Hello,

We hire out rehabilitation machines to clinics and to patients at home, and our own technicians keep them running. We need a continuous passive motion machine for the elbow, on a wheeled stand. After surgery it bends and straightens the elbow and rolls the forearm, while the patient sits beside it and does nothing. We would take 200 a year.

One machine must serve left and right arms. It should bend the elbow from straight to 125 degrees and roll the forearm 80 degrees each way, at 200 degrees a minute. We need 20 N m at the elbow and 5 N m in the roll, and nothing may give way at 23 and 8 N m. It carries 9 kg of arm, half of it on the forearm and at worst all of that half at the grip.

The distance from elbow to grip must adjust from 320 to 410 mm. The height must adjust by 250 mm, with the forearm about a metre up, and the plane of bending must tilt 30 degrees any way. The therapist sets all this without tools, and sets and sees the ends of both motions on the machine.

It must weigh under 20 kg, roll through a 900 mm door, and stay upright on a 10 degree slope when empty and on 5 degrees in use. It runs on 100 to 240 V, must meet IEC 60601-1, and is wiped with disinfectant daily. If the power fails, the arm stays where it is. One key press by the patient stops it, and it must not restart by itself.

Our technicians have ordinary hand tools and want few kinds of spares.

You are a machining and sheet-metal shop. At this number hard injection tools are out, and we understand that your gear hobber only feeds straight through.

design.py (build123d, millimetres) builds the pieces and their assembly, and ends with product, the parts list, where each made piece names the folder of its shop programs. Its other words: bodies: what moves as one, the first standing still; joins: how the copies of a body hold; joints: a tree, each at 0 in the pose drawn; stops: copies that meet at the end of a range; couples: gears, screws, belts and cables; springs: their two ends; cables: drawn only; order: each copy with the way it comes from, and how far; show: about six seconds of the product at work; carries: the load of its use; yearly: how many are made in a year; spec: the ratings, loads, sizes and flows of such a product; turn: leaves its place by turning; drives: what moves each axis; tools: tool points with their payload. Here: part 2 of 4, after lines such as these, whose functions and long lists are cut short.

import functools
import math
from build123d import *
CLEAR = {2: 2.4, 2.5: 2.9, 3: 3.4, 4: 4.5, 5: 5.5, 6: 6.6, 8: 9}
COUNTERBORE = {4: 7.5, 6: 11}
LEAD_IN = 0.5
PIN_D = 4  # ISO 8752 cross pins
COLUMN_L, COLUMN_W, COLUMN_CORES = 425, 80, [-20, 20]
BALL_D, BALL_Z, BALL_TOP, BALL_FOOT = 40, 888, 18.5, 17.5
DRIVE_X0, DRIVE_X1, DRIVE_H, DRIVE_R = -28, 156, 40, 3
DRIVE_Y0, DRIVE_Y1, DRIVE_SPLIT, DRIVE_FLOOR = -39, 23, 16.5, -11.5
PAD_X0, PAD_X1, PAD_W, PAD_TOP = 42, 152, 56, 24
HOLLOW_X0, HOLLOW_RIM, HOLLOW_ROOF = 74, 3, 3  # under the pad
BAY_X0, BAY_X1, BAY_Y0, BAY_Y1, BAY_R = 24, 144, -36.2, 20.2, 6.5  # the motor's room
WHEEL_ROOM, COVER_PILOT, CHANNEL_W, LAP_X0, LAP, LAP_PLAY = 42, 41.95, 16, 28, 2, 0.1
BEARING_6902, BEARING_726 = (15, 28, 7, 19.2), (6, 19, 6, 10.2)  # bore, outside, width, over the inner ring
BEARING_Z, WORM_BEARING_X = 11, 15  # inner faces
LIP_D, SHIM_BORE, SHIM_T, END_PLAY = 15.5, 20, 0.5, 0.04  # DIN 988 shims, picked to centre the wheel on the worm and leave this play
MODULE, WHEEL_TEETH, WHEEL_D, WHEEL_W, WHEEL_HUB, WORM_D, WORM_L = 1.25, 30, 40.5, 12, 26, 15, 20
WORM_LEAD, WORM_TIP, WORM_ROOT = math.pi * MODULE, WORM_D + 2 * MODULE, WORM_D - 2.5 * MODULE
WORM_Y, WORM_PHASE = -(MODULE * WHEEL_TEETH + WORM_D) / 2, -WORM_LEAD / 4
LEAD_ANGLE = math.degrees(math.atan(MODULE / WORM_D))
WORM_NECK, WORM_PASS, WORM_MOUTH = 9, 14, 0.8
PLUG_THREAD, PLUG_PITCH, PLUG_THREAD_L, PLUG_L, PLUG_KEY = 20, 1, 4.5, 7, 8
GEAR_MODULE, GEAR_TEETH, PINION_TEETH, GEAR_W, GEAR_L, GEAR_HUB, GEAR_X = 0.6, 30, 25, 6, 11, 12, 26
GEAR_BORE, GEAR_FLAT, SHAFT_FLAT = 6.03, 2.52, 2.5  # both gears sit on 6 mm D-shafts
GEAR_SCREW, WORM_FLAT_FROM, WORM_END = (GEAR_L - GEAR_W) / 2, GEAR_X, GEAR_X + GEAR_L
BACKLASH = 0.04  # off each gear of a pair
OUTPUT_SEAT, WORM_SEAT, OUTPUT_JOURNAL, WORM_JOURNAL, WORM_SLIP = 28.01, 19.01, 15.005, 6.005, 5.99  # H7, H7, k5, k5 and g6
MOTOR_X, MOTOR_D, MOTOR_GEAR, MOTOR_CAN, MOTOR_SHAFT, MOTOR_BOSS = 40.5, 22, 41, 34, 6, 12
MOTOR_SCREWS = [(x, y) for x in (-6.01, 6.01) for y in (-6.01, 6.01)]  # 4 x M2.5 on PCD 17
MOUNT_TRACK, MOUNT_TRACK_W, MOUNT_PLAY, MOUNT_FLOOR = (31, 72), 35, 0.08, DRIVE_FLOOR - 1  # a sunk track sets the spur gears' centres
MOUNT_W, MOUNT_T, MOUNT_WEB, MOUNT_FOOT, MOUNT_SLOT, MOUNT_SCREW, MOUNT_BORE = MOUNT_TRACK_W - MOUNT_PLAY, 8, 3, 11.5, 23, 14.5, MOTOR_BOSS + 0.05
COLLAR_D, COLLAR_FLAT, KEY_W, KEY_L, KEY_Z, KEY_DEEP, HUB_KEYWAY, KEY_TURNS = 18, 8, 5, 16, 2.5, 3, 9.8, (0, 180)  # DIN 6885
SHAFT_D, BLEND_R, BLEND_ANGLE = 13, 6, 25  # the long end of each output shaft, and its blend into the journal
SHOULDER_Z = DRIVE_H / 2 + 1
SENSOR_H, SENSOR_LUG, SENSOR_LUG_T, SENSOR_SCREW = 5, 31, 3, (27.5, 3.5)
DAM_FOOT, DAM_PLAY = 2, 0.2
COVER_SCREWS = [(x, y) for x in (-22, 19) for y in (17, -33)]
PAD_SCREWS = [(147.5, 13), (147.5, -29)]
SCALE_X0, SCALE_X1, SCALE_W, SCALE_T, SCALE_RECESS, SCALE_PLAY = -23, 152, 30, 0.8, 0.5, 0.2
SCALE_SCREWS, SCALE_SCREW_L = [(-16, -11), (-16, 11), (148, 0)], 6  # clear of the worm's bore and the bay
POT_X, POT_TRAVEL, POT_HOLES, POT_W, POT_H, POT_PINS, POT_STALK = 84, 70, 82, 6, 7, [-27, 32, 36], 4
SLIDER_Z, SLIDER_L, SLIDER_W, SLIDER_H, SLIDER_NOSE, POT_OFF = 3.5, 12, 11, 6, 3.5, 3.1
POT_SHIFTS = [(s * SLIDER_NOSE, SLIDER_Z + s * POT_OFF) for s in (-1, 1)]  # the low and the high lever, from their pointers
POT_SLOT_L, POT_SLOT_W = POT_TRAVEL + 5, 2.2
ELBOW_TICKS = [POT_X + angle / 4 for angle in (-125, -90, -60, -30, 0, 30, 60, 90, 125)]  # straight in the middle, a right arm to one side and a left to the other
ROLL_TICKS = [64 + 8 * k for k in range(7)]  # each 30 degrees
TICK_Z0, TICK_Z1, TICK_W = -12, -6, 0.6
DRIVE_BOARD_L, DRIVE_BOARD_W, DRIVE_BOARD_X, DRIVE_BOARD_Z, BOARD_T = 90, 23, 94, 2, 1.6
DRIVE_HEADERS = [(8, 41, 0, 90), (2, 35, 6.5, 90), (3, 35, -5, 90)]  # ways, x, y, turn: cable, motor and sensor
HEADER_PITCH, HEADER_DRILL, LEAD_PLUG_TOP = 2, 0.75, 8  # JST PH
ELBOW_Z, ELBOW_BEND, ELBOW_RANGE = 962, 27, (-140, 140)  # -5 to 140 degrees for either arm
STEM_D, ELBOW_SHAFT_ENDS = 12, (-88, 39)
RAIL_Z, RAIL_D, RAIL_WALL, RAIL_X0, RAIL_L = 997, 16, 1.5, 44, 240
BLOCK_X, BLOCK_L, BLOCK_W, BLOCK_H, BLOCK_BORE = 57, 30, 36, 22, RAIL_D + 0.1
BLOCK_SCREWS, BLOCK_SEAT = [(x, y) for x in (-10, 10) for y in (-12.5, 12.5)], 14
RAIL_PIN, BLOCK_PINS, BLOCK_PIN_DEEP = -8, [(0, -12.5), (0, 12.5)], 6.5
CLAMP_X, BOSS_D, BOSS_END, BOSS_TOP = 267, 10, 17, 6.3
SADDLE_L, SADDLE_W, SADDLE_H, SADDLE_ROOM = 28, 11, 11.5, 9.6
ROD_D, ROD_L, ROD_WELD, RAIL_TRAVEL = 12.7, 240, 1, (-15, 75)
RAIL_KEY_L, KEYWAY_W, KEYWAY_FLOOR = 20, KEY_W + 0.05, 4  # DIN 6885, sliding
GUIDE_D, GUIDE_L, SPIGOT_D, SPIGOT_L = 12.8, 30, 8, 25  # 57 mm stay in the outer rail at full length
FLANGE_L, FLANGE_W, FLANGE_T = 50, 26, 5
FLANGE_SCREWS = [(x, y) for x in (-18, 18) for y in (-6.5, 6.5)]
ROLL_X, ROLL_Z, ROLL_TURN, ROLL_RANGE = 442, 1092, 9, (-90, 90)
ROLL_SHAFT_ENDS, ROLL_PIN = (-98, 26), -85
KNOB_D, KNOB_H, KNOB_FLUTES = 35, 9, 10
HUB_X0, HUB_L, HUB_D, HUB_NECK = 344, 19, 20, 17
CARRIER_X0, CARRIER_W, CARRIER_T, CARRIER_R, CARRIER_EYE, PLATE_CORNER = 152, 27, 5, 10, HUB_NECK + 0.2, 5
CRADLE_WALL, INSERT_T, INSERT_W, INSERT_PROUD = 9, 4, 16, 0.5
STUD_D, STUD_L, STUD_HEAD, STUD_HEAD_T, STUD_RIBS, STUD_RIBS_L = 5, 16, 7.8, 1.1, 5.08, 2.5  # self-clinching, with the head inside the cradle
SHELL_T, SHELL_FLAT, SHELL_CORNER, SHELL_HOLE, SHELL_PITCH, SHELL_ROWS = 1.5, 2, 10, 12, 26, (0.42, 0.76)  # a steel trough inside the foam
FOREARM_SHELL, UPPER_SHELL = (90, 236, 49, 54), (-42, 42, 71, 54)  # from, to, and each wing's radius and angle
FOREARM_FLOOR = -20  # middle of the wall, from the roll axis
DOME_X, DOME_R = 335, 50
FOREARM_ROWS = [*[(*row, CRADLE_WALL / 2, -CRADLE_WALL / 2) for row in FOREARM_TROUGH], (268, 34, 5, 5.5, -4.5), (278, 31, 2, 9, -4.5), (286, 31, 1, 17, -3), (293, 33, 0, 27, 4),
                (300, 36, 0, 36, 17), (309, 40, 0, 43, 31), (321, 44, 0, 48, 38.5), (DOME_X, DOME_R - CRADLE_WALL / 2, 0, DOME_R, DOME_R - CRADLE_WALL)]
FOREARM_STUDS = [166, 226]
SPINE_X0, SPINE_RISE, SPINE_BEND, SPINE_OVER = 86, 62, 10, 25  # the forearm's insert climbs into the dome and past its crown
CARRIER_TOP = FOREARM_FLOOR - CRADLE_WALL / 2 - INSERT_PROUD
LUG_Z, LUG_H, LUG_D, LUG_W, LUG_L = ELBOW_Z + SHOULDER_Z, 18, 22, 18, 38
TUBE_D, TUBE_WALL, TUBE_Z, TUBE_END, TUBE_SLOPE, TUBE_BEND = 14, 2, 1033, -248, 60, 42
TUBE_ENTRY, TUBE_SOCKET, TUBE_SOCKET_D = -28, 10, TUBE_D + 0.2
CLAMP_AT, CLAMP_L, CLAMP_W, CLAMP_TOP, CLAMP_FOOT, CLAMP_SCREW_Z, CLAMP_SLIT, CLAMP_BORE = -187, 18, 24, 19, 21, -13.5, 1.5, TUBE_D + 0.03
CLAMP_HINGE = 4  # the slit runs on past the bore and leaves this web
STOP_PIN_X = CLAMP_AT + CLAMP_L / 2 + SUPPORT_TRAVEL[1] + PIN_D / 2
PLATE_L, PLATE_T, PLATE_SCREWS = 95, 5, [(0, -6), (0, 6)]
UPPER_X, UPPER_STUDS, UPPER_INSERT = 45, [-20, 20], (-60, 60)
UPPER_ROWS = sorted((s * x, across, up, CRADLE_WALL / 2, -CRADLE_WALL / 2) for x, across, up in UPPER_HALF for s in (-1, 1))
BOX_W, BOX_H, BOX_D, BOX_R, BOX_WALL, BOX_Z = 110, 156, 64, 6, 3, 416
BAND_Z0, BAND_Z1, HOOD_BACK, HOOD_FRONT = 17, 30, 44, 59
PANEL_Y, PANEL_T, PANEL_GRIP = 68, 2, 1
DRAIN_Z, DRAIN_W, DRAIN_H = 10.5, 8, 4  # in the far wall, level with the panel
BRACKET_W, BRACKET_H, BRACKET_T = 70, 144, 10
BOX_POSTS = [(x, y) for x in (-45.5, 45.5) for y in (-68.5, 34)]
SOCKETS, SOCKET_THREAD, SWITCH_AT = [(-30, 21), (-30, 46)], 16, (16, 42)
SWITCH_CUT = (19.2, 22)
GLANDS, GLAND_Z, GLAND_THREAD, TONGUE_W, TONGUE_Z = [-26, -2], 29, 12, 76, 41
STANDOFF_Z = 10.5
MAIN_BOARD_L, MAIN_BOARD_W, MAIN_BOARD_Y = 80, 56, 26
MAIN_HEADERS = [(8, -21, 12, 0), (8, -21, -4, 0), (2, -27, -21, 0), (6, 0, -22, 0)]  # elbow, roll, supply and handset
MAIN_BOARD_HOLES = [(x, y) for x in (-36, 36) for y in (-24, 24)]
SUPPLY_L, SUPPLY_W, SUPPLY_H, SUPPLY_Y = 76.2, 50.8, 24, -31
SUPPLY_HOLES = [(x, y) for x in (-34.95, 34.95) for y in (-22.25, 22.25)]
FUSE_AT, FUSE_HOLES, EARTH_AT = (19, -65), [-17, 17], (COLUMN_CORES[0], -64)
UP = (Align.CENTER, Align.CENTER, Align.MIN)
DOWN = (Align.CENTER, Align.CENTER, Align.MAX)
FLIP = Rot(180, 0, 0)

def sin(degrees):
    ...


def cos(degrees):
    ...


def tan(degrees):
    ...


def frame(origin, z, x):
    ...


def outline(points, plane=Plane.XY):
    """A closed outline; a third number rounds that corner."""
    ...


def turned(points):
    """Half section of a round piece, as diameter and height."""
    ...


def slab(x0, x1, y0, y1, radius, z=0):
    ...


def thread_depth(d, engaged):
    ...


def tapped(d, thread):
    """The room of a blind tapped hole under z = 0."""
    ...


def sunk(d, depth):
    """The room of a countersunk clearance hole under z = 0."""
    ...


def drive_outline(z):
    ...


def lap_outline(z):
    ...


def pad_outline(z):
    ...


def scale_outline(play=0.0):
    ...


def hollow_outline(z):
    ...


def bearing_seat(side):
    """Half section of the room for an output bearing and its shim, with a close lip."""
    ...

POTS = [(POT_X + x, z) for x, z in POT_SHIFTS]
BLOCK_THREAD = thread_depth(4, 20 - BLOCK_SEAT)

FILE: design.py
@functools.cache
def make_drive_cover():
    with BuildPart() as cover:
        extrude(drive_outline(DRIVE_SPLIT), DRIVE_H / 2 - DRIVE_SPLIT)
        fillet(cover.edges().group_by(Axis.Z)[-1], DRIVE_R - 1)
        extrude(pad_outline(DRIVE_H / 2), PAD_TOP - DRIVE_H / 2)
        extrude(lap_outline(DRIVE_SPLIT), -LAP)  # the lap, which clocks the cover
        with Locations((0, 0, -DRIVE_FLOOR)):
            Cylinder(COVER_PILOT / 2, DRIVE_SPLIT + DRIVE_FLOOR, align=UP)  # the pilot, which centres the bearing
        chamfer(cover.edges().group_by(Axis.Z)[0], LEAD_IN)
        revolve(bearing_seat(1), Axis.Z, mode=Mode.SUBTRACT)
        extrude(hollow_outline(PAD_TOP - HOLLOW_ROOF), -PAD_TOP, mode=Mode.SUBTRACT)
        with Locations(*[(x, y, DRIVE_H / 2) for x, y in COVER_SCREWS], *[(x, y, PAD_TOP) for x, y in PAD_SCREWS]):
            add(sunk(3, PAD_TOP - DRIVE_SPLIT), mode=Mode.SUBTRACT)
        with Locations(*[(BLOCK_X + x, y, PAD_TOP) for x, y in BLOCK_SCREWS]):
            add(tapped(4, BLOCK_THREAD), mode=Mode.SUBTRACT)
        with Locations(*[(BLOCK_X + x, y, PAD_TOP) for x, y in BLOCK_PINS]):
            Hole(PIN_D / 2, BLOCK_PIN_DEEP)
    return cover.part


def shaft_outside(ends):
    """Diameters along an output shaft, from its long end to its short one. With the rail drawn out, the rated load bends the elbow's blend with 160 MPa."""
    journal, (low, high), slip = OUTPUT_JOURNAL, ends, 0.03
    stem = SHAFT_D - slip
    blend = -DRIVE_H / 2 - (journal - stem) / 2 / tan(BLEND_ANGLE)
    return [(stem - 1, low), (stem, low + LEAD_IN), (stem, blend, BLEND_R), (journal, -DRIVE_H / 2), (journal, -BEARING_Z),
            (COLLAR_D - 0.6, -BEARING_Z), (COLLAR_D, 0.3 - BEARING_Z), (COLLAR_D, -WHEEL_W / 2), (journal, -WHEEL_W / 2), (journal, SHOULDER_Z - LEAD_IN), (journal - 1, SHOULDER_Z),
            (STEM_D - slip, SHOULDER_Z), (STEM_D - slip, high - LEAD_IN), (STEM_D - 1 - slip, high)]


KEY_SEATS = [Rot(0, 0, turn) * frame((0, BEARING_6902[0] / 2 - KEY_DEEP, KEY_Z), (0, 1, 0), (0, 0, 1)) for turn in KEY_TURNS]


def output_shaft(ends, pins):
    with BuildPart() as shaft:
        revolve(turned([(0, ends[0]), *shaft_outside(ends), (0, ends[1])]), Axis.Z)
        with BuildSketch(*[Plane(seat) for seat in KEY_SEATS]):
            SlotOverall(KEY_L, KEY_W)
        extrude(amount=KEY_W, mode=Mode.SUBTRACT)
        with Locations((0, COLLAR_FLAT + 5, 0)):
            Box(COLLAR_D, 10, DRIVE_H, mode=Mode.SUBTRACT)  # the flat that turns the angle sensor
        with Locations(*[Location((0, 0, z), (90, 0, 0)) for z in pins]):
            Hole(PIN_D / 2)
    return shaft.part


ELBOW_PINS = [BALL_Z - ELBOW_Z, SHOULDER_Z + LUG_H / 2]
KNOB_THREAD = thread_depth(4, 10 - (SHOULDER_Z + KNOB_H - ROLL_SHAFT_ENDS[1]))


def make_elbow_shaft():
    return output_shaft(ELBOW_SHAFT_ENDS, ELBOW_PINS)


def make_roll_shaft():
    with BuildPart() as shaft:
        add(output_shaft(ROLL_SHAFT_ENDS, [ROLL_PIN]))
        with Locations((0, 0, ROLL_SHAFT_ENDS[1])):
            add(tapped(4, KNOB_THREAD), mode=Mode.SUBTRACT)
    return shaft.part


@functools.cache
def make_parallel_key(length):
    with BuildPart() as key:
        with BuildSketch():
            SlotOverall(length, KEY_W)
        extrude(amount=KEY_W)
    return key.part


@functools.cache
def make_bearing_shim():
    with BuildPart() as shim:
        Cylinder(BEARING_6902[1] / 2 - 0.05, SHIM_T, align=UP)
        Hole(SHIM_BORE / 2)
    return shim.part


def flank_point(module, teeth, radius, k, side, shift=0.0):
    """A point on one side of the involute tooth k, of 20 degrees; shift is how far the hob stands back."""
    pitch = module * teeth / 2
    pressure = math.acos(min(pitch * cos(20) / radius, 1))
    half = math.pi / (2 * teeth) + (shift * tan(20) - BACKLASH / 2) / pitch + tan(20) - math.radians(20) - math.tan(pressure) + pressure
    angle = 2 * math.pi * k / teeth + side * half
    return radius * math.cos(angle), radius * math.sin(angle)


def gear_section(module, teeth):
    """Spur teeth, one of them on +x."""
    pitch, point = module * teeth / 2, functools.partial(flank_point, module, teeth)
    base, root, tip = pitch * cos(20), pitch - 1.25 * module, pitch + module
    with BuildSketch() as section:
        with BuildLine():
            for k in range(teeth):
                for side in (-1, 1):
                    start = base if base > root + 0.1 else root
                    ThreePointArc(*[point(r, k, side) for r in (start, (start + tip) / 2, tip)])
                    if start > root:
                        Line(point(root, k, side), point(start, k, side))
                Line(point(tip, k, -1), point(tip, k, 1))
                Line(point(root, k, 1), point(root, k + 1, -1))
        make_face()
    return section.face()


WHEEL_OUTSIDE = [(WHEEL_D, -WHEEL_W / 2), (WHEEL_D, WHEEL_W / 2), (WHEEL_HUB, WHEEL_W / 2), (WHEEL_HUB, BEARING_Z - 1), (COLLAR_D + 1, BEARING_Z - 1), (COLLAR_D + 1, BEARING_Z)]
WHEEL_BORE, THROAT_R, ROOT_W, FLANK_FROM = BEARING_6902[0] + 0.03, WORM_D / 2 - MODULE, 1.05, 0.7


def bore_section(d, z0, z1):
    """A bore with a lead-in at both ends."""
    return turned([(0, z0), (d + 2 * LEAD_IN, z0), (d, z0 + LEAD_IN), (d, z1 - LEAD_IN), (d + 2 * LEAD_IN, z1), (0, z1)])


def gap_point(z, height, side):
    """A point on a flank of the worm wheel's first gap, at a height over its root; side 0 is the gap's middle. The root wraps round the worm."""
    rise = WORM_TIP / 2 - math.sqrt(WORM_TIP ** 2 / 4 - z ** 2)
    radius, k = MODULE * (WHEEL_TEETH / 2 - 1.25) + rise + height, (1 - side) / 2 + z * tan(LEAD_ANGLE) / WORM_LEAD
    return flank_point(MODULE, WHEEL_TEETH, radius, k, side, rise)


def root_corner(z, side):
    root = Vector(*gap_point(z, 0, 0))
    return root + Vector(root.Y, -root.X).normalized() * side * ROOT_W / 2


def wheel_gap(z):
    high = WHEEL_D / 2 + 0.75 - math.hypot(*gap_point(z, 0, 0))
    left, right = [[gap_point(z, FLANK_FROM + (high - FLANK_FROM) * k / 4, side) for k in range(5)] for side in (1, -1)]
    with BuildSketch(Plane.XY.offset(z)) as gap:
        with BuildLine():
            Spline(*left)
            Line(left[-1], right[-1])
            Spline(*right[::-1])
            Polyline(right[0], root_corner(z, -1), root_corner(z, 1), left[0])
        make_face()
    return gap.sketch.face()


@functools.cache
def make_worm_wheel():
    """Throated, so that the worm bears across the whole face. At 20 N m the flanks take 440 MPa and the roots 50 in shear (DIN 3996)."""
    with BuildPart() as gap:
        loft([wheel_gap((WHEEL_W / 2 + 0.2) * k / 3) for k in range(-3, 4)])
    with BuildPart() as wheel:
        revolve(turned([(0, -WHEEL_W / 2), *WHEEL_OUTSIDE, (0, BEARING_Z)]), Axis.Z)
        Torus(-WORM_Y, THROAT_R, mode=Mode.SUBTRACT)
        with PolarLocations(0, WHEEL_TEETH):
            add(gap.part, mode=Mode.SUBTRACT)
        revolve(bore_section(WHEEL_BORE, -WHEEL_W / 2, BEARING_Z), Axis.Z, mode=Mode.SUBTRACT)
        Box(2 * HUB_KEYWAY, KEY_W, DRIVE_H, mode=Mode.SUBTRACT)
    return wheel.part


WORM_START = -WORM_BEARING_X - BEARING_726[2]
WORM_GAP = WORM_LEAD / 2 + 2 * BACKLASH - 2.5 * MODULE * tan(20)  # the groove's width at its root


def worm_outside(stock=0.0):
    """The long journal slips into its bearing at the bottom of the bore; the short one has its bearing pressed on beforehand."""
    short, long = WORM_JOURNAL + 2 * stock, WORM_SLIP + 2 * stock
    half = [(WORM_NECK, WORM_BEARING_X), (WORM_NECK, WORM_L / 2 + 1), (WORM_TIP, WORM_L / 2 - 1)]
    return [(short - 1, WORM_START), (short, WORM_START + LEAD_IN), (short, -WORM_BEARING_X), *[(d, -z) for d, z in half], *half[::-1],
            (long, WORM_BEARING_X), (long, WORM_END - LEAD_IN), (long - 1, WORM_END)]


@functools.cache
def make_worm():
    """Single start, right hand."""
    deep = 2.25 * MODULE + 0.2
    flank = [(WORM_ROOT / 2, WORM_GAP / 2), (WORM_ROOT / 2 + deep, WORM_GAP / 2 + deep * tan(20))]
    with BuildPart() as turn:
        with BuildLine() as path:
            Helix(WORM_LEAD, WORM_LEAD, WORM_D / 2)
        sweep(outline(flank + [(r, -z) for r, z in flank[::-1]], Plane.XZ), path.line, is_frenet=True)
    with BuildPart() as worm:
        revolve(Rot(0, 0, 100) * turned([(0, WORM_START), *worm_outside(), (0, WORM_END)]), Axis.Z)
        for k in range(-3, 4):
            with Locations((0, 0, WORM_PHASE + k * WORM_LEAD)):
                add(turn.part, mode=Mode.SUBTRACT)
        with Locations((0, SHAFT_FLAT, WORM_FLAT_FROM)):
            Box(WORM_D, WORM_D, GEAR_L, align=(Align.CENTER, Align.MIN, Align.MIN), mode=Mode.SUBTRACT)
    return worm.part


def gear_bore():
    with BuildSketch() as bore:
        Circle(GEAR_BORE / 2)
        with Locations((0, GEAR_FLAT)):
            Rectangle(GEAR_BORE, GEAR_BORE, align=(Align.CENTER, Align.MIN), mode=Mode.SUBTRACT)
    return bore.face()


def spur_gear(teeth):
    """The bore's flat takes the torque; the set screw only keeps the gear in its place."""
    with BuildPart() as gear:
        extrude(Pos(0, 0, GEAR_L) * gear_section(GEAR_MODULE, teeth), GEAR_W, dir=(0, 0, -1))
        Cylinder(GEAR_HUB / 2, GEAR_L, align=UP)
        extrude(gear_bore(), GEAR_L, mode=Mode.SUBTRACT)
        with Locations(Location(), Pos(0, 0, GEAR_L) * FLIP):
            Cone(GEAR_BORE / 2 + LEAD_IN, GEAR_BORE / 2 - 1, 1 + LEAD_IN, align=UP, mode=Mode.SUBTRACT)
        with Locations(Location((0, 0, GEAR_SCREW), (-90, 0, 0))):
            Cylinder(1.5, GEAR_HUB, align=UP, mode=Mode.SUBTRACT)
    return gear.part


@functools.cache
def make_spur_gear():
    return spur_gear(GEAR_TEETH)


@functools.cache
def make_pinion():
    return spur_gear(PINION_TEETH)


PLUG_OUTSIDE = [(PLUG_THREAD - 1.2, 0), (PLUG_THREAD, 0.6), (PLUG_THREAD, PLUG_THREAD_L - 0.8), (PLUG_THREAD - 1.6, PLUG_THREAD_L), (PLUG_THREAD - 1.6, PLUG_L)]
PLUG_RECESS, PLUG_KEY_DEEP = 15, 4


@functools.cache
def make_bearing_plug():
    with BuildPart() as plug:
        revolve(turned([(0, 0), *PLUG_OUTSIDE, (PLUG_RECESS, PLUG_L), (PLUG_RECESS, PLUG_L - 1), (0, PLUG_L - 1)]), Axis.Z)
        with BuildSketch():
            RegularPolygon(PLUG_KEY / 2, 6, major_radius=False)
        extrude(amount=PLUG_KEY_DEEP, mode=Mode.SUBTRACT)  # for a hexagon key
    return plug.part


@functools.cache
def make_motor_mount():
    """z is the motor's axis, with the motor's face at z = 0; the feet stand on -y."""
    with BuildPart() as mount:
        with Locations((0, MOUNT_FLOOR, MOUNT_WEB)):
            Box(MOUNT_W, MOUNT_FOOT, MOUNT_T, align=(Align.CENTER, Align.MIN, Align.MAX))
        Box(MOUNT_SLOT, DRIVE_H, MOUNT_T, align=DOWN, mode=Mode.SUBTRACT)
        Box(MOUNT_SLOT, -2 * DRIVE_FLOOR, MOUNT_WEB, align=UP)
        Hole(MOUNT_BORE / 2)
        with Locations(*[(x, y, MOUNT_WEB) for x, y in MOTOR_SCREWS]):
            add(sunk(2.5, MOUNT_WEB), mode=Mode.SUBTRACT)
        with Locations(*[Location((s * MOUNT_SCREW, 0, MOUNT_WEB - MOUNT_T / 2), (90, 0, 0)) for s in (-1, 1)]):
            Hole(CLEAR[3] / 2)
    return mount.part


MOTOR_END = -MOTOR_GEAR - MOTOR_CAN
MOTOR_TAG = 7


@functools.cache
def make_gear_motor():
    with BuildPart() as motor:
        revolve(turned([(0, MOTOR_END - 2), (7, MOTOR_END - 2), (7, MOTOR_END), (MOTOR_D, MOTOR_END, 0.7), (MOTOR_D, -MOTOR_GEAR - 0.5), (MOTOR_D - 1, -MOTOR_GEAR), (MOTOR_D, 0.5 - MOTOR_GEAR),
                        (MOTOR_D, -0.4), (MOTOR_D - 0.8, 0), (MOTOR_BOSS, 0), (MOTOR_BOSS, 2), (MOTOR_SHAFT + 0.1, 2), (MOTOR_SHAFT + 0.1, -8), (0, -8)]), Axis.Z)
        with Locations(*MOTOR_SCREWS):
            Cylinder(1.25, 4, align=DOWN, mode=Mode.SUBTRACT)
        with Locations(*[(s * MOTOR_TAG, 0, MOTOR_END) for s in (-1, 1)]):
            Box(0.5, 2, 4, align=DOWN)  # terminals
    return motor.part


@functools.cache
def make_motor_shaft():
    end = MOTOR_X - GEAR_X
    with BuildPart() as shaft:
        revolve(turned([(0, -8), (MOTOR_SHAFT, -8), (MOTOR_SHAFT, end - 0.4), (MOTOR_SHAFT - 0.8, end), (0, end)]), Axis.Z)
        with Locations((0, SHAFT_FLAT, end - GEAR_L)):
            Box(MOTOR_SHAFT, MOTOR_SHAFT, end, align=(Align.CENTER, Align.MIN, Align.MIN), mode=Mode.SUBTRACT)
    return shaft.part


@functools.cache
def make_angle_sensor():
    with BuildPart() as sensor:
        extrude(slab(10, SENSOR_LUG, -CHANNEL_W / 2 + 0.1, CHANNEL_W / 2 - 0.1, 1), SENSOR_LUG_T)  # the lug, which lies in the channel
        Cylinder(16, SENSOR_H, align=UP)
        revolve(turned([(0, 0), (29, 0), (29, 0.8), (19, 0.8), (19, 1.4), (24.1, 1.4), (24.1, SENSOR_H - 0.6), (19, SENSOR_H - 0.6), (19, SENSOR_H), (0, SENSOR_H)]), Axis.Z, mode=Mode.SUBTRACT)
        with Locations(SENSOR_SCREW):
            Hole(CLEAR[3] / 2)
    return sensor.part


@functools.cache
def make_sensor_rotor():
    with BuildPart() as rotor:
        with BuildSketch(Plane.XY.offset(1.5)):
            Circle(12)
            Circle(COLLAR_D / 2 + 0.025, mode=Mode.SUBTRACT)
            with Locations((0, COLLAR_FLAT + 1.025)):
                Rectangle(10, 2)
        extrude(amount=SENSOR_H - 2.2)
    return rotor.part


@functools.cache
def make_grease_dam():
    """Stands on the sensor's lug and shuts the worm's greased room off from the bay."""
    half = CHANNEL_W / 2 - DAM_PLAY
    with BuildPart() as dam:
        extrude(slab(WHEEL_ROOM / 2 + DAM_PLAY, BAY_X0 - DAM_PLAY, -half, half, 0.3), DRIVE_SPLIT - DRIVE_FLOOR - SENSOR_LUG_T - DAM_PLAY)
        extrude(slab(WHEEL_ROOM / 2 + 1, SENSOR_LUG, 2 * SENSOR_SCREW[1] - half, half, 1), DAM_FOOT)
        with Locations(SENSOR_SCREW):
            Hole(CLEAR[3] / 2)
    return dam.part


@functools.cache
def make_slide_pot():
    with BuildPart() as body:
        Box(POT_HOLES + 4, POT_W, 1, align=DOWN)
        Box(POT_HOLES - 4, POT_W, POT_H, align=DOWN)
        with Locations((0, 0, -1)):
            Box(POT_TRAVEL + 6, POT_W - 2, 2.6, align=DOWN, mode=Mode.SUBTRACT)
        Box(POT_TRAVEL + 5, 1.8, 4, mode=Mode.SUBTRACT)
        with Locations(*[(s * POT_HOLES / 2, 0, 0) for s in (-1, 1)]):
            Hole(1)
        with Locations(*[(x, 0, -POT_H) for x in POT_PINS]):
            Box(0.8, 0.4, 3, align=DOWN)
    return body.part


POT_LEVER = BAY_Y0 - DRIVE_Y0 + 5


@functools.cache
def make_pot_lever():
    with BuildPart() as lever:
        with Locations((0, 0, -3.5)):
            Box(6, POT_W - 2.2, 2.4, align=UP)
            Box(POT_STALK, 1.2, POT_LEVER + 3.5, align=UP)
        chamfer(lever.edges().group_by(Axis.Z)[-1], 0.3)
    return lever.part


def slider(side):
    """The nose lies along the edge that faces the other slider, so that both can point at the same angle."""
    inner, half_w = -side * SLIDER_NOSE, SLIDER_W / 2
    with BuildPart() as knob:
        face = [(SLIDER_L, half_w, 1.5), (0, half_w, 1.5), (0, -half_w - 4.5, 0.5), (SLIDER_L / 2, -half_w, 1), (SLIDER_L, -half_w, 1.5)]
        extrude(outline([(inner + side * x, y - side * POT_OFF, r) for x, y, r in face]), SLIDER_H)
        chamfer(knob.edges().group_by(Axis.Z)[-1], 0.4)
        Box(POT_STALK + 0.4, 1.6, 4, align=UP, mode=Mode.SUBTRACT)  # for the 4 x 1.2 lever and a drop of silicone
    return knob.part


@functools.cache
def make_low_slider():
    return slider(-1)


@functools.cache
def make_high_slider():
    return slider(1)


def scale_plate(ticks):
    """The window's ends stop each pointer at the first and the last tick."""
    with BuildPart() as plate:
        with BuildSketch():
            add(scale_outline())
            with Locations(*[((ticks[0] + ticks[-1]) / 2 + x, (z + SLIDER_Z) / 2) for x, z in POT_SHIFTS]):
                RectangleRounded(ticks[-1] - ticks[0] + POT_STALK, POT_OFF + POT_SLOT_W, 0.4, mode=Mode.SUBTRACT)
        extrude(amount=SCALE_T)
        with Locations(*[(x, (TICK_Z0 + TICK_Z1) / 2, SCALE_T) for x in ticks]):
            Box(TICK_W, TICK_Z1 - TICK_Z0, 0.3, align=DOWN, mode=Mode.SUBTRACT)
        with Locations(*SCALE_SCREWS):
            Hole(CLEAR[3] / 2)
    return plate.part


def make_elbow_scale():
    return scale_plate(ELBOW_TICKS)


def make_roll_scale():
    return scale_plate(ROLL_TICKS)


POT_DRILL = 1.1
POT_PADS = [[(x + pin - DRIVE_BOARD_X, DRIVE_BOARD_Z - z) for pin in POT_PINS] for x, z in POTS]


def header_pins(ways):
    return [HEADER_PITCH * (k - (ways - 1) / 2) for k in range(ways)]


def plug_outline(ways, z, tight=0.0):
    """The plug's section, with the rib that keys it."""
    last = header_pins(ways)[-1]
    half = [(last + 1.45 + tight, -2.3 - tight), (last + 1.45 + tight, 1.2), (last - 0.5, 1.2), (last - 0.5, 1.7 + tight)]
    return outline(half + [(-x, y) for x, y in half[::-1]], Plane.XY.offset(z))


@functools.cache
def make_header(ways):
    with BuildPart() as header:
        with Locations((0, -0.55)):
            Box(HEADER_PITCH * ways + 1.9, 4.5, 6, align=UP)
        extrude(plug_outline(ways, 1.2), 6, mode=Mode.SUBTRACT)
        with Locations(*[(x, 0) for x in header_pins(ways)]):
            Box(0.5, 0.5, 3.4, align=DOWN)
    return header.part


@functools.cache
def make_lead_plug(ways):
    with BuildPart() as plug:
        extrude(plug_outline(ways, 1.2, 0.02), LEAD_PLUG_TOP - 1.2)
        with Locations((0, -0.55, LEAD_PLUG_TOP)):
            Box(HEADER_PITCH * ways + 1.8, 4.5, 1, align=DOWN)
        with Locations(*[(x, 0, LEAD_PLUG_TOP) for x in header_pins(ways)]):
            Box(1.4, 1.8, 3, align=DOWN, mode=Mode.SUBTRACT)
    return plug.part


def bare_board(length, width, holes, d, headers=()):
    with BuildPart() as board:
        Box(length, width, BOARD_T, align=UP)
        with Locations(*holes):
            Hole(d / 2)
        for ways, x, y, turn in headers:
            with Locations(*[(x + pin * cos(turn), y + pin * sin(turn)) for pin in header_pins(ways)]):
                Hole(HEADER_DRILL / 2)
    return board.part


@functools.cache
def make_drive_board():
    return bare_board(DRIVE_BOARD_L, DRIVE_BOARD_W, POT_PADS[0] + POT_PADS[1], POT_DRILL, DRIVE_HEADERS)


CORD_D, SLEEVE_L = 4, 6


@functools.cache
def make_cable_sleeve():
    with BuildPart() as sleeve:
        revolve(turned([(CORD_D, -9), (7, -9), (8, -8.5), (8, 0), (10, 0), (10, 2), (8, 2.5), (5.4, SLEEVE_L), (CORD_D, SLEEVE_L)]), Axis.Z)
    return sleeve.part


# ======== Rail

def block_outline():
    return slab(-BLOCK_L / 2, BLOCK_L / 2, -BLOCK_W / 2, BLOCK_W / 2, 2)


def make_rail_block():
    with BuildPart() as block:
        extrude(block_outline(), BLOCK_H / 2, both=True)
        with Locations(Location((RAIL_X0 - BLOCK_X, 0, 0), (0, 90, 0))):
            Cylinder(BLOCK_BORE / 2, BLOCK_L, align=UP, mode=Mode.SUBTRACT)
        chamfer(block.edges().filter_by(GeomType.CIRCLE).sort_by(Axis.X)[-1], LEAD_IN)
        with Locations((RAIL_PIN, 0)):
            Hole(PIN_D / 2)
        with Locations(*[(x, y, -BLOCK_H / 2) for x, y in BLOCK_PINS]):
            Hole(PIN_D / 2, BLOCK_PIN_DEEP)
        with Locations(*[(x, y, BLOCK_H / 2) for x, y in BLOCK_SCREWS]):
            CounterBoreHole(CLEAR[4] / 2, COUNTERBORE[4] / 2, BLOCK_H - BLOCK_SEAT)
    return block.part


def make_outer_rail():
    with BuildPart() as rail:
        with BuildSketch(Plane.YZ):
            Circle(RAIL_D / 2)
            Circle(RAIL_D / 2 - RAIL_WALL, mode=Mode.SUBTRACT)
        extrude(amount=RAIL_L)
        with Locations((BLOCK_X + RAIL_PIN - RAIL_X0, 0)):
            Hole(PIN_D / 2)
        with BuildSketch():
            with Locations((CLAMP_X - RAIL_X0, 0)):
                SlotCenterToCenter(RAIL_KEY_L - KEY_W, KEYWAY_W)
        extrude(amount=-RAIL_D, mode=Mode.SUBTRACT)
    return rail.part


def saddle_outline():
    return slab(-SADDLE_L / 2, SADDLE_L / 2, -SADDLE_W / 2, SADDLE_W / 2, 4, BOSS_TOP)


def make_clamp_boss():
    """A saddle over the key, with the lever's thread. z = 0 is the rail's axis."""
    with BuildPart() as boss:
        extrude(saddle_outline(), SADDLE_H - BOSS_TOP)
        revolve(turned([(0, SADDLE_H), (BOSS_D, SADDLE_H), (BOSS_D, BOSS_END - LEAD_IN), (BOSS_D - 1, BOSS_END), (0, BOSS_END)]), Axis.Z)
        Cylinder(RAIL_D / 2, 2 * SADDLE_L, rotation=(0, 90, 0), mode=Mode.SUBTRACT)
        with BuildSketch():
            SlotOverall(RAIL_KEY_L + 1.4, KEY_W + 1.4)
        extrude(amount=SADDLE_ROOM, mode=Mode.SUBTRACT)
        Hole(3)
    return boss.part


ROD_X0 = ROLL_X - DRIVE_H / 2 - ROD_L
ROD_KEYWAY = [0, CLAMP_X + (RAIL_KEY_L - KEY_W) / 2 - RAIL_TRAVEL[0] - ROD_X0]
GUIDE_THREAD = thread_depth(4, 12 - GUIDE_L + SPIGOT_L)
SPIGOT = [(SPIGOT_D - 1.05, -SPIGOT_L), (SPIGOT_D - 0.05, LEAD_IN - SPIGOT_L), (SPIGOT_D - 0.05, 0)]


def make_inner_rail():
    with BuildPart() as rod:
        with BuildSketch(Plane.YZ):
            Circle(ROD_D / 2)
        extrude(amount=ROD_L - ROD_WELD)
        with BuildSketch(Plane.XY.offset(-KEYWAY_FLOOR)):
            with Locations((sum(ROD_KEYWAY) / 2, 0)):
                SlotCenterToCenter(ROD_KEYWAY[1] - ROD_KEYWAY[0], KEYWAY_W)  # its closed end is one stop, the guide the other
        extrude(amount=-ROD_D, mode=Mode.SUBTRACT)
        revolve(Rot(0, 90, 0) * turned([(0, -SPIGOT_L), *SPIGOT, (0, 0)]), Axis.X)  # carries the guide
        with Locations(Location((-SPIGOT_L, 0, 0), (0, -90, 0))):
            add(tapped(4, GUIDE_THREAD), mode=Mode.SUBTRACT)
    return rod.part


GUIDE_OUTSIDE = [(GUIDE_D, 0), (GUIDE_D, GUIDE_L - 0.8), (GUIDE_D - 1.6, GUIDE_L)]


def make_rail_guide():
    with BuildPart() as guide:
        revolve(turned([(0, SPIGOT_L), (SPIGOT_D, SPIGOT_L), (SPIGOT_D, LEAD_IN), (SPIGOT_D + 1, 0), *GUIDE_OUTSIDE, (0, GUIDE_L)]), Axis.Z)
        with Locations((0, 0, GUIDE_L)):
            add(sunk(4, GUIDE_L), mode=Mode.SUBTRACT)
    return guide.part


def make_rail_flange():
    with BuildPart() as flange:
        with BuildSketch():
            RectangleRounded(FLANGE_L, FLANGE_W, 5)
            Circle(ROD_D / 2 + 0.05, mode=Mode.SUBTRACT)
        extrude(amount=FLANGE_T)
        with Locations(*[(x, y, FLANGE_T) for x, y in FLANGE_SCREWS]):
            add(sunk(3, FLANGE_T), mode=Mode.SUBTRACT)
    return flange.part


# ======== Cradles

HUB_OUTSIDE = [(HUB_NECK - 1, 0), (HUB_NECK, LEAD_IN), (HUB_NECK, CARRIER_T), (HUB_D, CARRIER_T), (HUB_D, HUB_L - LEAD_IN), (HUB_D - 1, HUB_L)]
HUB_PIN = ROLL_X + ROLL_PIN - HUB_X0


def make_carrier_hub():
    with BuildPart() as hub:
        revolve(turned([(0, 0), *HUB_OUTSIDE, (0, HUB_L)]), Axis.Z)
        revolve(bore_section(SHAFT_D, 0, HUB_L), Axis.Z, mode=Mode.SUBTRACT)
        with Locations(Location((0, 0, HUB_PIN), (90, 0, 0))):
            Hole(PIN_D / 2)
    return hub.part


def make_carrier():
    """A strip under the forearm that bends up inside the dome. x = 0 is the elbow's axis, z = 0 the roll axis."""
    low, back = CARRIER_TOP - CARRIER_T, HUB_X0 + CARRIER_T
    with BuildPart() as carrier:
        side = [(CARRIER_X0, CARRIER_TOP), (HUB_X0, CARRIER_TOP, CARRIER_R), (HUB_X0, 0), (back, 0), (back, low, CARRIER_R + CARRIER_T), (CARRIER_X0, low)]
        extrude(outline(side, Plane.XZ), CARRIER_W / 2, both=True)
        fillet(carrier.edges().filter_by(Axis.Z).group_by(Axis.X)[0], PLATE_CORNER)
        with BuildSketch(Plane.YZ.offset(HUB_X0)):
            Circle(CARRIER_W / 2)
        extrude(amount=CARRIER_T)
        with Locations(Location((back, 0, 0), (0, 90, 0))):
            Hole(CARRIER_EYE / 2, CARRIER_T)
        with Locations(*[(x, 0, 0) for x in FOREARM_STUDS]):
            Hole(CLEAR[5] / 2)
    return carrier.part


SPINE_R, SPINE_Z = DOME_R - CRADLE_WALL + INSERT_T / 2 - INSERT_PROUD, CRADLE_WALL / 2 + INSERT_PROUD
SPINE_KNEE = Vector(DOME_X - SPINE_R * sin(SPINE_RISE), SPINE_Z + SPINE_R * cos(SPINE_RISE))
SPINE_FOOT = Vector(SPINE_KNEE.X - (SPINE_KNEE.Y - INSERT_T / 2) / tan(SPINE_RISE), INSERT_T / 2)


def spine_line():
    with BuildLine(Plane.XZ, mode=Mode.PRIVATE) as middle:
        FilletPolyline((SPINE_X0, INSERT_T / 2), (SPINE_FOOT.X, SPINE_FOOT.Y), (SPINE_KNEE.X, SPINE_KNEE.Y), radius=SPINE_BEND + INSERT_T / 2)
        CenterArc((DOME_X, SPINE_Z), SPINE_R, 90 - SPINE_OVER, SPINE_RISE + SPINE_OVER)
    return middle.wire()


@functools.cache
def spine():
    with BuildPart() as strip:
        with BuildSketch(Plane.YZ.offset(SPINE_X0)):
            Rectangle(INSERT_W, INSERT_T, align=(Align.CENTER, Align.MIN))
        sweep(path=spine_line())
        fillet(strip.edges().filter_by(Axis.Z).group_by(Axis.X)[0], PLATE_CORNER)
    return strip.part


def spine_rest():
    """The print of the rib that carries the insert in the mould"""
    with BuildPart() as rest:
        with BuildSketch(Plane.XZ):
            with Locations((DOME_X, SPINE_Z)):
                Circle(SPINE_R)
            add(outline([(SPINE_FOOT.X - 10, 0), (DOME_X, 0), (SPINE_KNEE.X, SPINE_KNEE.Y), (SPINE_FOOT.X, SPINE_FOOT.Y, SPINE_BEND), (SPINE_FOOT.X - 10, SPINE_FOOT.Y)]))
        extrude(amount=INSERT_W / 2, both=True)
        split(bisect_by=Plane.YZ.offset(DOME_X + SPINE_R * sin(SPINE_OVER) - 1), keep=Keep.BOTTOM)
    return rest.part


def make_forearm_insert():
    with BuildPart() as insert:
        add(spine())
        with Locations(*[(x, 0) for x in FOREARM_STUDS]):
            Hole(STUD_D / 2)
    return insert.part


def upper_insert_outline(z):
    return slab(*UPPER_INSERT, -INSERT_W / 2, INSERT_W / 2, PLATE_CORNER, z)


def make_upper_insert():
    with BuildPart() as insert:
        extrude(upper_insert_outline(0), INSERT_T)
        with Locations(*[(x, 0) for x in UPPER_STUDS]):
            Hole(STUD_D / 2)
    return insert.part


def shell_holes(size):
    """The holes through which the foam keys itself: x, and the angle up the wing."""
    x0, x1, _, angle = size
    count = (x1 - x0) // SHELL_PITCH
    return [((x0 + x1) / 2 + SHELL_PITCH * (k - (count - 1) / 2), share * angle) for k in range(count) for share in SHELL_ROWS]


def steel_shell(size, studs):
    """Two rolled wings on a narrow flat. They push the arm round; 20 N m at the elbow bends them with 140 MPa."""
    x0, x1, radius, angle = size
    hinge = Location((0, SHELL_FLAT / 2, radius + SHELL_T))
    with BuildPart() as shell:
        root = outline([(x0, 0), (x1, 0), (x1, SHELL_T), (x0, SHELL_T)], Plane.XZ.offset(-SHELL_FLAT / 2))
        revolve(root, Axis(hinge.position, (1, 0, 0)), angle)
        fillet(shell.edges().filter_by(GeomType.LINE).filter_by(Axis.X, reverse=True).group_by(Axis.Z)[-1], SHELL_CORNER)
        extrude(root, SHELL_FLAT / 2, dir=(0, -1, 0))
        with Locations(*[hinge * Rot(up, 0, 0) * Pos(x, 0, -radius) for x, up in shell_holes(size)]):
            Hole(SHELL_HOLE / 2, 2 * SHELL_T)
        mirror(about=Plane.XZ)
        with Locations(*[(x, 0) for x in studs]):
            Hole(SHELL_HOLE / 2)
    return shell.part


@functools.cache
def make_forearm_shell():
    return steel_shell(FOREARM_SHELL, FOREARM_STUDS)


@functools.cache
def make_upper_shell():
    return steel_shell(UPPER_SHELL, UPPER_STUDS)


def shell_room(shell, size):
    """What a shell, its welds and the studs' heads take from the foam. z = 0 is the insert's underside."""
    with BuildPart() as room:
        extrude(outline([(size[0], -INSERT_W / 2), (size[1], -INSERT_W / 2), (size[1], INSERT_W / 2), (size[0], INSERT_W / 2)], Plane.XY.offset(INSERT_T)), STUD_HEAD_T)
        with Locations((0, 0, INSERT_T)):
            add(shell)
    return room.part


def even_rows(rows, count, level_end=False):
    """Rows at even steps of x; each size runs through the given ones on a cubic that does not overshoot."""
    def size(x, n):
        steps = [(b[n] - a[n]) / (b[0] - a[0]) for a, b in zip(rows, rows[1:])]
        slopes = [2 * a * b / (a + b) if a * b > 0 else 0 for a, b in zip(steps[:1] + steps, steps + [0 if level_end else steps[-1]])]
        k = max(k for k, row in enumerate(rows[:-1]) if row[0] <= x)
        span = rows[k + 1][0] - rows[k][0]
        t = (x - rows[k][0]) / span
        return rows[k][n] + span * t * (steps[k] * t * (3 - 2 * t) + (1 - t) * (slopes[k] * (1 - t) - slopes[k + 1] * t))

    return [(x, *(size(x, n) for n in range(1, 5))) for x in (rows[0][0] + (rows[-1][0] - rows[0][0]) * k / count for k in range(count + 1))]


def shell_arc(x, across, up, middle, out, side):
    """From the centre line to the middle of the rim, offset by out."""
    bend = 2 * math.degrees(math.atan2(up - middle, across)) or 1e-6
    chords = [(a, math.hypot(across, up - middle) * sin(a / 2) / sin(bend / 2)) for a in (bend * k / 5 for k in range(6))]
    points = [Vector(x, side * (chord * cos(a / 2) - out * sin(a)), middle + chord * sin(a / 2) + out * cos(a)) for a, chord in chords]
    return Edge.make_spline(points, [Vector(0, side, 0), Vector(0, side * cos(bend), sin(bend))], parameters=list(range(6)))


def shell_edges(x, across, up, top, bottom, side):
    """One side of a cradle's section: upper face, round rim and lower face."""
    half = CRADLE_WALL / 2
    upper, lower = shell_arc(x, across, up, top - half, half, side), shell_arc(x, across, up, bottom + half, -half, side)
    tip = Vector(x, side * across, up) + (upper % 1 + lower % 1).normalized() * half
    return [upper, Edge.make_three_point_arc(upper @ 1, tip, lower @ 1), lower]


def shell_section(row):
    return Face(Wire(shell_edges(*row, 1) + shell_edges(*row, -1)[::-1]))


FOREARM_SECTIONS, UPPER_SECTIONS = even_rows(FOREARM_ROWS, 48, level_end=True), even_rows(UPPER_ROWS, 28)
DOME_AXIS = Axis((DOME_X, 0, 0), (0, 0, -1))
DOME_NOTCH, NOTCH_DRAFT = SHAFT_D + 1, 4  # the mould's halves shut on each other along the notch's sides

def notch_section():
    """The dome is open under the shaft, so that the cradle drops on from above."""
    top = -FOREARM_FLOOR + DOME_NOTCH / 2
    foot = DOME_NOTCH / 2 + (top + CRADLE_WALL) * tan(NOTCH_DRAFT)
    return outline([(-foot, -CRADLE_WALL), (foot, -CRADLE_WALL), (DOME_NOTCH / 2, top, 6.5), (-DOME_NOTCH / 2, top, 6.5)], Plane.YZ.offset(DOME_X + 10))


@functools.cache
def forearm_foam():
    """A trough that flows over the wrist into the hand's dome. x = 0 is the elbow's axis, z = 0 the middle of the floor."""
    crown = shell_edges(*FOREARM_SECTIONS[-1], 1)
    with BuildPart() as cradle:
        loft([shell_section(row) for row in FOREARM_SECTIONS])
        revolve(Face(Wire([*crown, Edge.make_line(crown[2] @ 0, crown[0] @ 0)])), DOME_AXIS, 180)
        extrude(notch_section(), DOME_R, mode=Mode.SUBTRACT)
        with Locations((0, 0, -SPINE_Z)):
            add(spine(), mode=Mode.SUBTRACT)
            add(spine_rest(), mode=Mode.SUBTRACT)
    return cradle.part


@functools.cache
def upper_foam():
    with BuildPart() as cradle:
        loft([shell_section(row) for row in UPPER_SECTIONS])
        extrude(upper_insert_outline(-SPINE_Z), INSERT_T, mode=Mode.SUBTRACT)
    return cradle.part


def foam_round_shell(foam, shell, size):
    with BuildPart() as cradle:
        add(foam)
        with Locations((0, 0, -SPINE_Z)):
            add(shell_room(shell, size), mode=Mode.SUBTRACT)
    return cradle.part


def make_forearm_cradle():
    return foam_round_shell(forearm_foam(), make_forearm_shell(), FOREARM_SHELL)


def make_upper_cradle():
    return foam_round_shell(upper_foam(), make_upper_shell(), UPPER_SHELL)


def make_end_knob():
    with BuildPart() as knob:
        revolve(turned([(STEM_D + 0.3, 0), (22, 0), (24, 3), (KNOB_D, 3, 1), (KNOB_D, KNOB_H, 1.5), (0, KNOB_H), (0, ROLL_SHAFT_ENDS[1] - SHOULDER_Z), (STEM_D + 0.3, ROLL_SHAFT_ENDS[1] - SHOULDER_Z)]), Axis.Z)
        with PolarLocations(KNOB_D / 2 + 2, KNOB_FLUTES):
            Hole(3.2)
        with Locations((0, 0, KNOB_H)):
            add(sunk(4, KNOB_H), mode=Mode.SUBTRACT)
    return knob.part


# ======== Upper-arm support

TUBE_WAY = Vector(-cos(TUBE_SLOPE), 0, sin(TUBE_SLOPE))
TUBE_START = Vector(TUBE_ENTRY, 0, LUG_H) - TUBE_WAY * TUBE_SOCKET
TUBE_CORNER = TUBE_START + TUBE_WAY * ((TUBE_Z - LUG_Z - TUBE_START.Z) / sin(TUBE_SLOPE))


def lug_outline():
    with BuildSketch() as section:
        Circle(LUG_D / 2)
        add(slab(-LUG_L, 0, -LUG_W / 2, LUG_W / 2, 2))
        fillet(section.vertices().filter_by_position(Axis.X, -LUG_D / 2, -3), 6)
    return section.face()


def make_support_hub():
    with BuildPart() as hub:
        extrude(lug_outline(), LUG_H)
        revolve(bore_section(STEM_D, 0, LUG_H), Axis.Z, mode=Mode.SUBTRACT)
        with Locations(Location((0, 0, LUG_H / 2), (90, 0, 0))):
            Hole(PIN_D / 2)
        with Locations(Plane(TUBE_START, z_dir=TUBE_WAY)):
            Cylinder(TUBE_SOCKET_D / 2, 2 * TUBE_SOCKET, align=UP, mode=Mode.SUBTRACT)
    return hub.part


def make_support_tube():
    with BuildPart() as tube:
        with BuildLine():
            FilletPolyline(TUBE_START, TUBE_CORNER, (TUBE_END, 0, TUBE_CORNER.Z), radius=TUBE_BEND)
        with BuildSketch(Plane(TUBE_START, x_dir=(0, 1, 0), z_dir=TUBE_WAY)):
            Circle(TUBE_D / 2)
            Circle(TUBE_D / 2 - TUBE_WALL, mode=Mode.SUBTRACT)
        sweep()
        with Locations((STOP_PIN_X, 0, TUBE_CORNER.Z)):
            Hole(PIN_D / 2)
    return tube.part


def make_tube_plug():
    bore = TUBE_D - 2 * TUBE_WALL
    with BuildPart() as plug:
        revolve(turned([(0, -12), (bore - 1.5, -12), (bore, -10), (bore, 0), (TUBE_D + 2.5, 0), (TUBE_D + 2.5, 4.5, 3.5), (0, 4.5)]), Axis.Z)
    return plug.part


def clamp_outline():
    return outline([(CLAMP_W / 2, CLAMP_TOP, 1), (-CLAMP_W / 2, CLAMP_TOP, 1), (-CLAMP_W / 2, -CLAMP_FOOT, 1.5), (CLAMP_W / 2, -CLAMP_FOOT, 1.5)])


PLATE_THREAD = thread_depth(4, 12 - PLATE_T)


def make_slide_block():
    with BuildPart() as block:
        extrude(Plane.YZ * clamp_outline(), CLAMP_L / 2, both=True)
        revolve(Rot(0, 90, 0) * bore_section(CLAMP_BORE, -CLAMP_L / 2, CLAMP_L / 2), Axis.X, mode=Mode.SUBTRACT)
        with Locations((0, 0, CLAMP_TOP - CLAMP_HINGE)):
            Box(CLAMP_L, CLAMP_SLIT, CLAMP_TOP + CLAMP_FOOT, align=DOWN, mode=Mode.SUBTRACT)
        with Locations(Location((0, 0, CLAMP_SCREW_Z), (-90, 0, 0))):
            Hole(3)
            Cylinder(CLEAR[6] / 2, CLAMP_W, align=UP, mode=Mode.SUBTRACT)
        with Locations(*[(x, y, CLAMP_TOP) for x, y in PLATE_SCREWS]):
            add(tapped(4, PLATE_THREAD), mode=Mode.SUBTRACT)
    return block.part


def make_cradle_plate():
    with BuildPart() as plate:
        extrude(slab(-CLAMP_L / 2, PLATE_L - CLAMP_L / 2, -CLAMP_W / 2, CLAMP_W / 2, 3), PLATE_T)
        with Locations(*[(UPPER_X + x, 0) for x in UPPER_STUDS]):
            Hole(CLEAR[5] / 2)
        with Locations(*[(x, y, PLATE_T) for x, y in PLATE_SCREWS]):
            add(sunk(4, PLATE_T), mode=Mode.SUBTRACT)
    return plate.part


# ======== Control box

def box_section(inset, y):
    return Plane.XZ.offset(-y) * slab(inset - BOX_W / 2, BOX_W / 2 - inset, inset, BOX_D - inset, BOX_R - inset)


@functools.cache
def box_skin():
    """The walls of the whole box, with the groove for the socket panel."""
    with BuildPart() as skin:
        extrude(box_section(0, BOX_H / 2), BOX_H)
        fillet(skin.edges().group_by(Axis.Y)[0], 2)
        extrude(box_section(BOX_WALL, BOX_H / 2), BOX_H - BOX_WALL, mode=Mode.SUBTRACT)
        fillet(skin.edges().group_by(Axis.Y)[-1], 1)
        extrude(box_section(BOX_WALL - PANEL_GRIP - 0.3, PANEL_Y), -PANEL_T - 0.3, mode=Mode.SUBTRACT)
    return skin.part


@functools.cache
def frame_zone():
    """The frame's share of the walls: a band, the hood, and a tongue for the glands."""
    top = BOX_H / 2 + 1
    with BuildPart() as zone:
        side = [(-top, BAND_Z0), (top, BAND_Z0), (top, BOX_D + 1), (HOOD_FRONT, BOX_D + 1), (HOOD_BACK, BAND_Z1, 6), (-top, BAND_Z1)]
        extrude(outline(side, Plane.YZ), BOX_W, both=True)
        extrude(Plane.XZ.offset(top) * slab(-TONGUE_W / 2, TONGUE_W / 2, BAND_Z0, TONGUE_Z, 3), -10)
    return zone.part


BOARD_POSTS = [(x, MAIN_BOARD_Y + y) for x, y in MAIN_BOARD_HOLES] + [(x, SUPPLY_Y + y) for x, y in SUPPLY_HOLES] + [(FUSE_AT[0] + x, FUSE_AT[1]) for x in FUSE_HOLES]
POST_SEAT = BAND_Z1 - 4


def make_box_back():
    with BuildPart() as back:
        add(box_skin())
        split(bisect_by=Plane.XY.offset(BAND_Z0), keep=Keep.BOTTOM)
        with Locations(*BOX_POSTS):
            Cylinder(4.5, BAND_Z1, align=UP)
            Cylinder(3, POST_SEAT, align=UP, mode=Mode.SUBTRACT)
            Hole(CLEAR[3] / 2)
        with Locations(*[(x, y, STANDOFF_Z) for x, y in BOARD_POSTS]):
            Cylinder(3.1, STANDOFF_Z - BOX_WALL, align=DOWN)
            Hole(1.1, STANDOFF_Z - BOX_WALL + 1)
        with Locations(*[(x, 0) for x in COLUMN_CORES]):
            Hole(CLEAR[5] / 2)
        with BuildSketch():
            with Locations((EARTH_AT[0] + 3, EARTH_AT[1])):
                SlotOverall(17, 11)  # window over the earth screw
        extrude(amount=BOX_WALL, mode=Mode.SUBTRACT)
        with Locations(*[(s * 46, y) for s in (-1, 1) for y in (-56, -51, -46, -41, -36, 46, 51, 56, 61)]):
            Box(6, 2, BOX_WALL, align=UP, mode=Mode.SUBTRACT)  # vents toward the column
        with Locations((BOX_W / 2, PANEL_Y + PANEL_T, DRAIN_Z)):
            Box(2 * BOX_WALL, DRAIN_H, DRAIN_W, align=(Align.CENTER, Align.MIN, Align.CENTER), mode=Mode.SUBTRACT)
    return back.part


def make_box_frame():
    inside, floor = BOX_W / 2 - BOX_WALL, BOX_WALL - BOX_H / 2
    with BuildPart() as band:
        add(box_skin())
        add(frame_zone(), mode=Mode.INTERSECT)
        for play, past in [(0, 0), (0.3, 3)]:  # lips that enter back and front
            for s in (-1, 1):
                lip = [(inside - play, HOOD_BACK - 4), (inside - play, floor + play), (TONGUE_W / 2 + 1, floor + play), (TONGUE_W / 2 + 1, floor + 1.6), (inside - 1.6, floor + 1.6), (inside - 1.6, HOOD_BACK - 4)]
                extrude(outline([(s * x, y) for x, y in lip], Plane.XY.offset(BAND_Z0 - past)), BAND_Z1 - BAND_Z0 + 2 * past)
        with Locations(*[Location((x, -BOX_H / 2, GLAND_Z), (90, 0, 0)) for x in GLANDS]):
            Hole(GLAND_THREAD / 2 + 0.2, BOX_WALL)
    return band.part


def make_box_front():
    with BuildPart() as front:
        add(box_skin())
        split(bisect_by=Plane.XY.offset(BAND_Z0 + 1), keep=Keep.TOP)
        add(frame_zone(), mode=Mode.SUBTRACT)
        with Locations(*[(x, y, BAND_Z1) for x, y in BOX_POSTS]):
            Cylinder(4, BOX_D - BOX_WALL - BAND_Z1, align=UP)
            Cylinder(1.1, 11, align=UP, mode=Mode.SUBTRACT)
    return front.part


def make_socket_panel():
    """x across the box, y toward its back."""
    inset = BOX_WALL - PANEL_GRIP
    with BuildPart() as panel:
        with BuildSketch():
            add(slab(inset - BOX_W / 2, BOX_W / 2 - inset, inset - BOX_D, -inset, BOX_R - inset))
            with Locations(*[(x, -z) for x, z in SOCKETS]):
                Circle(SOCKET_THREAD / 2 + 0.15, mode=Mode.SUBTRACT)
            with Locations((SWITCH_AT[0], -SWITCH_AT[1])):
                Rectangle(SWITCH_CUT[0] + 0.2, SWITCH_CUT[1], mode=Mode.SUBTRACT)
        extrude(amount=PANEL_T)
    return panel.part


def make_box_bracket():
    with BuildPart() as bracket:
        with BuildSketch():
            RectangleRounded(BRACKET_W, BRACKET_H, 5)
        extrude(amount=BRACKET_T)
        with Locations(*[(x, 0) for x in COLUMN_CORES]):
            Hole(CLEAR[5] / 2)
        with Locations(EARTH_AT):
            Hole(CLEAR[4] / 2)
    return bracket.part


def make_main_board():
    return bare_board(MAIN_BOARD_L, MAIN_BOARD_W, MAIN_BOARD_HOLES, 3.2, MAIN_HEADERS)


def make_supply_board():
    return bare_board(SUPPLY_L, SUPPLY_W, SUPPLY_HOLES, 3.2)


def make_supply_transformer():
    tall = SUPPLY_H - BOARD_T
    with BuildPart() as transformer:
        with Locations((8, 2, BOARD_T + tall / 2)):
            Box(15, 28, 0.8 * tall)
            Box(21, 15, tall)
    return transformer.part


@functools.cache
def make_supply_capacitor():
    with BuildPart() as can:
        Cylinder(5, 20, align=UP)
        fillet(can.edges().filter_by(GeomType.CIRCLE).sort_by(Axis.Z)[-1], 0.6)
    return can.part


SUPPLY_PLUG, SUPPLY_PIN, SUPPLY_PLUG_TOP = SUPPLY_L / 2 - 3.5, 3.96, 16.5  # JST VH


@functools.cache
def make_supply_header():
    with BuildPart() as header:
        Box(6, 12, 3, align=UP)
        with Locations((-2.5, 0)):
            Box(1, 12, 8, align=UP)
        with Locations((0, -SUPPLY_PIN), (0, SUPPLY_PIN)):
            Box(1.1, 1.1, 9.5, align=UP)
    return header.part


@functools.cache
def make_supply_plug():
    with BuildPart() as plug:
        extrude(slab(-2, 4, -5.9, 5.9, 0.3, 3), SUPPLY_PLUG_TOP - 3)
        with Locations((0, -SUPPLY_PIN, 8), (0, SUPPLY_PIN, 8)):
            Box(1.06, 1.06, 8, align=DOWN, mode=Mode.SUBTRACT)
            Box(3.4, 2.8, SUPPLY_PLUG_TOP, align=UP, mode=Mode.SUBTRACT)
    return plug.part


FUSE_Y, FUSE_Z, FUSE_TOP = 3.7, 8.6, 13


def make_fuse_block():
    with BuildPart() as block:
        extrude(slab(-21, 21, -7.5, 7.5, 2), BOARD_T)
        Box(27, 15, FUSE_TOP, align=UP)
        with Locations(*[(x, 0) for x in FUSE_HOLES]):
            Hole(1.6)
        for y in (-FUSE_Y, FUSE_Y):
            with Locations((0, y, FUSE_Z - 2.8)):
                Box(20.4, 6.8, FUSE_TOP, align=UP, mode=Mode.SUBTRACT)
            with BuildSketch(Plane.YZ.offset(-9.5), Plane.YZ.offset(5.5)):  # spring clips
                with Locations((y, FUSE_Z)):
                    Circle(3)
                    Circle(2.6, mode=Mode.SUBTRACT)
                    Rectangle(4.5, 4, align=(Align.CENTER, Align.MIN), mode=Mode.SUBTRACT)
            extrude(amount=4)
    return block.part


@functools.cache
def make_fuse():
    with BuildPart() as fuse:
        revolve(turned([(0, -10), (5.2, -10), (5.2, -5), (4.7, -5), (4.7, 5), (5.2, 5), (5.2, 10), (0, 10)]), Axis.Z)
    return fuse.part


TAG_X, TAG_TOP = 7, 12


def make_earth_tag():
    with BuildPart() as tag:
        with BuildSketch():
            Circle(4)
            Rectangle(TAG_X, 2.8, align=(Align.MIN, Align.CENTER))
            Circle(2.15, mode=Mode.SUBTRACT)
        extrude(amount=0.75)
        with Locations((TAG_X, 0, TAG_TOP)):
            Cylinder(2.15, TAG_TOP, align=DOWN)
            Hole(1.1, 8)
    return tag.part


MAINS_PLUG_D, MAINS_PLUG_L = 39.5, 62


def make_mains_plug():
    """CEE 7/7, moulded on the cord."""
    with BuildPart() as plug:
        revolve(turned([(0, 0), (36.8, 0), (36.8, 17.5), (MAINS_PLUG_D, 17.5), (MAINS_PLUG_D, 21.5), (18, 38, 3), (12, 38), (9, MAINS_PLUG_L), (0, MAINS_PLUG_L)]), Axis.Z)
        with PolarLocations(20.2, 2, 90):
            Box(10, 9, 17.5, align=UP, mode=Mode.SUBTRACT)  # channels for the socket's earth clips
        with Locations((0, 10)):
            Cylinder(2.6, 16, align=UP, mode=Mode.SUBTRACT)
    return plug.part


def make_mains_pin():
    with BuildPart() as pin:
        revolve(turned([(0, 0), (4.8, 0), (4.8, -19, 1.7), (0, -19)]), Axis.Z)
    return pin.part


SWITCH_TABS, SWITCH_DEEP = [(x, y) for x in (0, 7) for y in (-5.5, 5.5)], 20


def make_switch_housing():
    length, width = SWITCH_CUT
    with BuildPart() as housing:
        extrude(slab(-10.5, 10.5, -12, 12, 1), 2)
        chamfer(housing.edges().group_by(Axis.Z)[-1], 0.5)
        Box(length - 0.3, width - 0.3, 12.5, align=DOWN)
        for s in (-1, 1):  # snap wedges
            extrude(outline([(s * (length / 2 - 0.2), -1.4), (s * (length / 2 + 0.55), -2.9), (s * (length / 2 - 0.2), -8)], Plane.XZ), 0.22 * width, both=True)
        with Locations((0, 0, -4.6)):
            Box(length - 2.3, width - 1.7, 10, align=UP, mode=Mode.SUBTRACT)
        with Locations(Location((0, 0, 1), (90, 0, 0))):
            Cylinder(0.65, width - 0.8, mode=Mode.SUBTRACT)
        with Locations(*[(x, y, -SWITCH_DEEP) for x, y in SWITCH_TABS]):
            Box(0.8, 4.8, 7.5, align=UP)
    return housing.part


def make_switch_rocker():
    reach = SWITCH_CUT[0] / 2 - 1.3
    with BuildPart() as rocker:
        with BuildSketch(Plane.XZ):
            Circle(reach)
            add(outline([(0, 1.3), (reach, 1.3 + reach * tan(10)), (reach, -2), (-reach, -2), (-reach, 1.3 + reach * tan(10))]), mode=Mode.INTERSECT)
        extrude(amount=SWITCH_CUT[1] / 2 - 1, both=True)
        Cylinder(0.6, SWITCH_CUT[1] - 0.9, rotation=(90, 0, 0))
    return rocker.part


def pin_circle(radius, count):
    return [(radius * cos(360 * k / count), radius * sin(360 * k / count)) for k in range(count)]


SOCKET_DEEP, PLUG_H = 13, 47
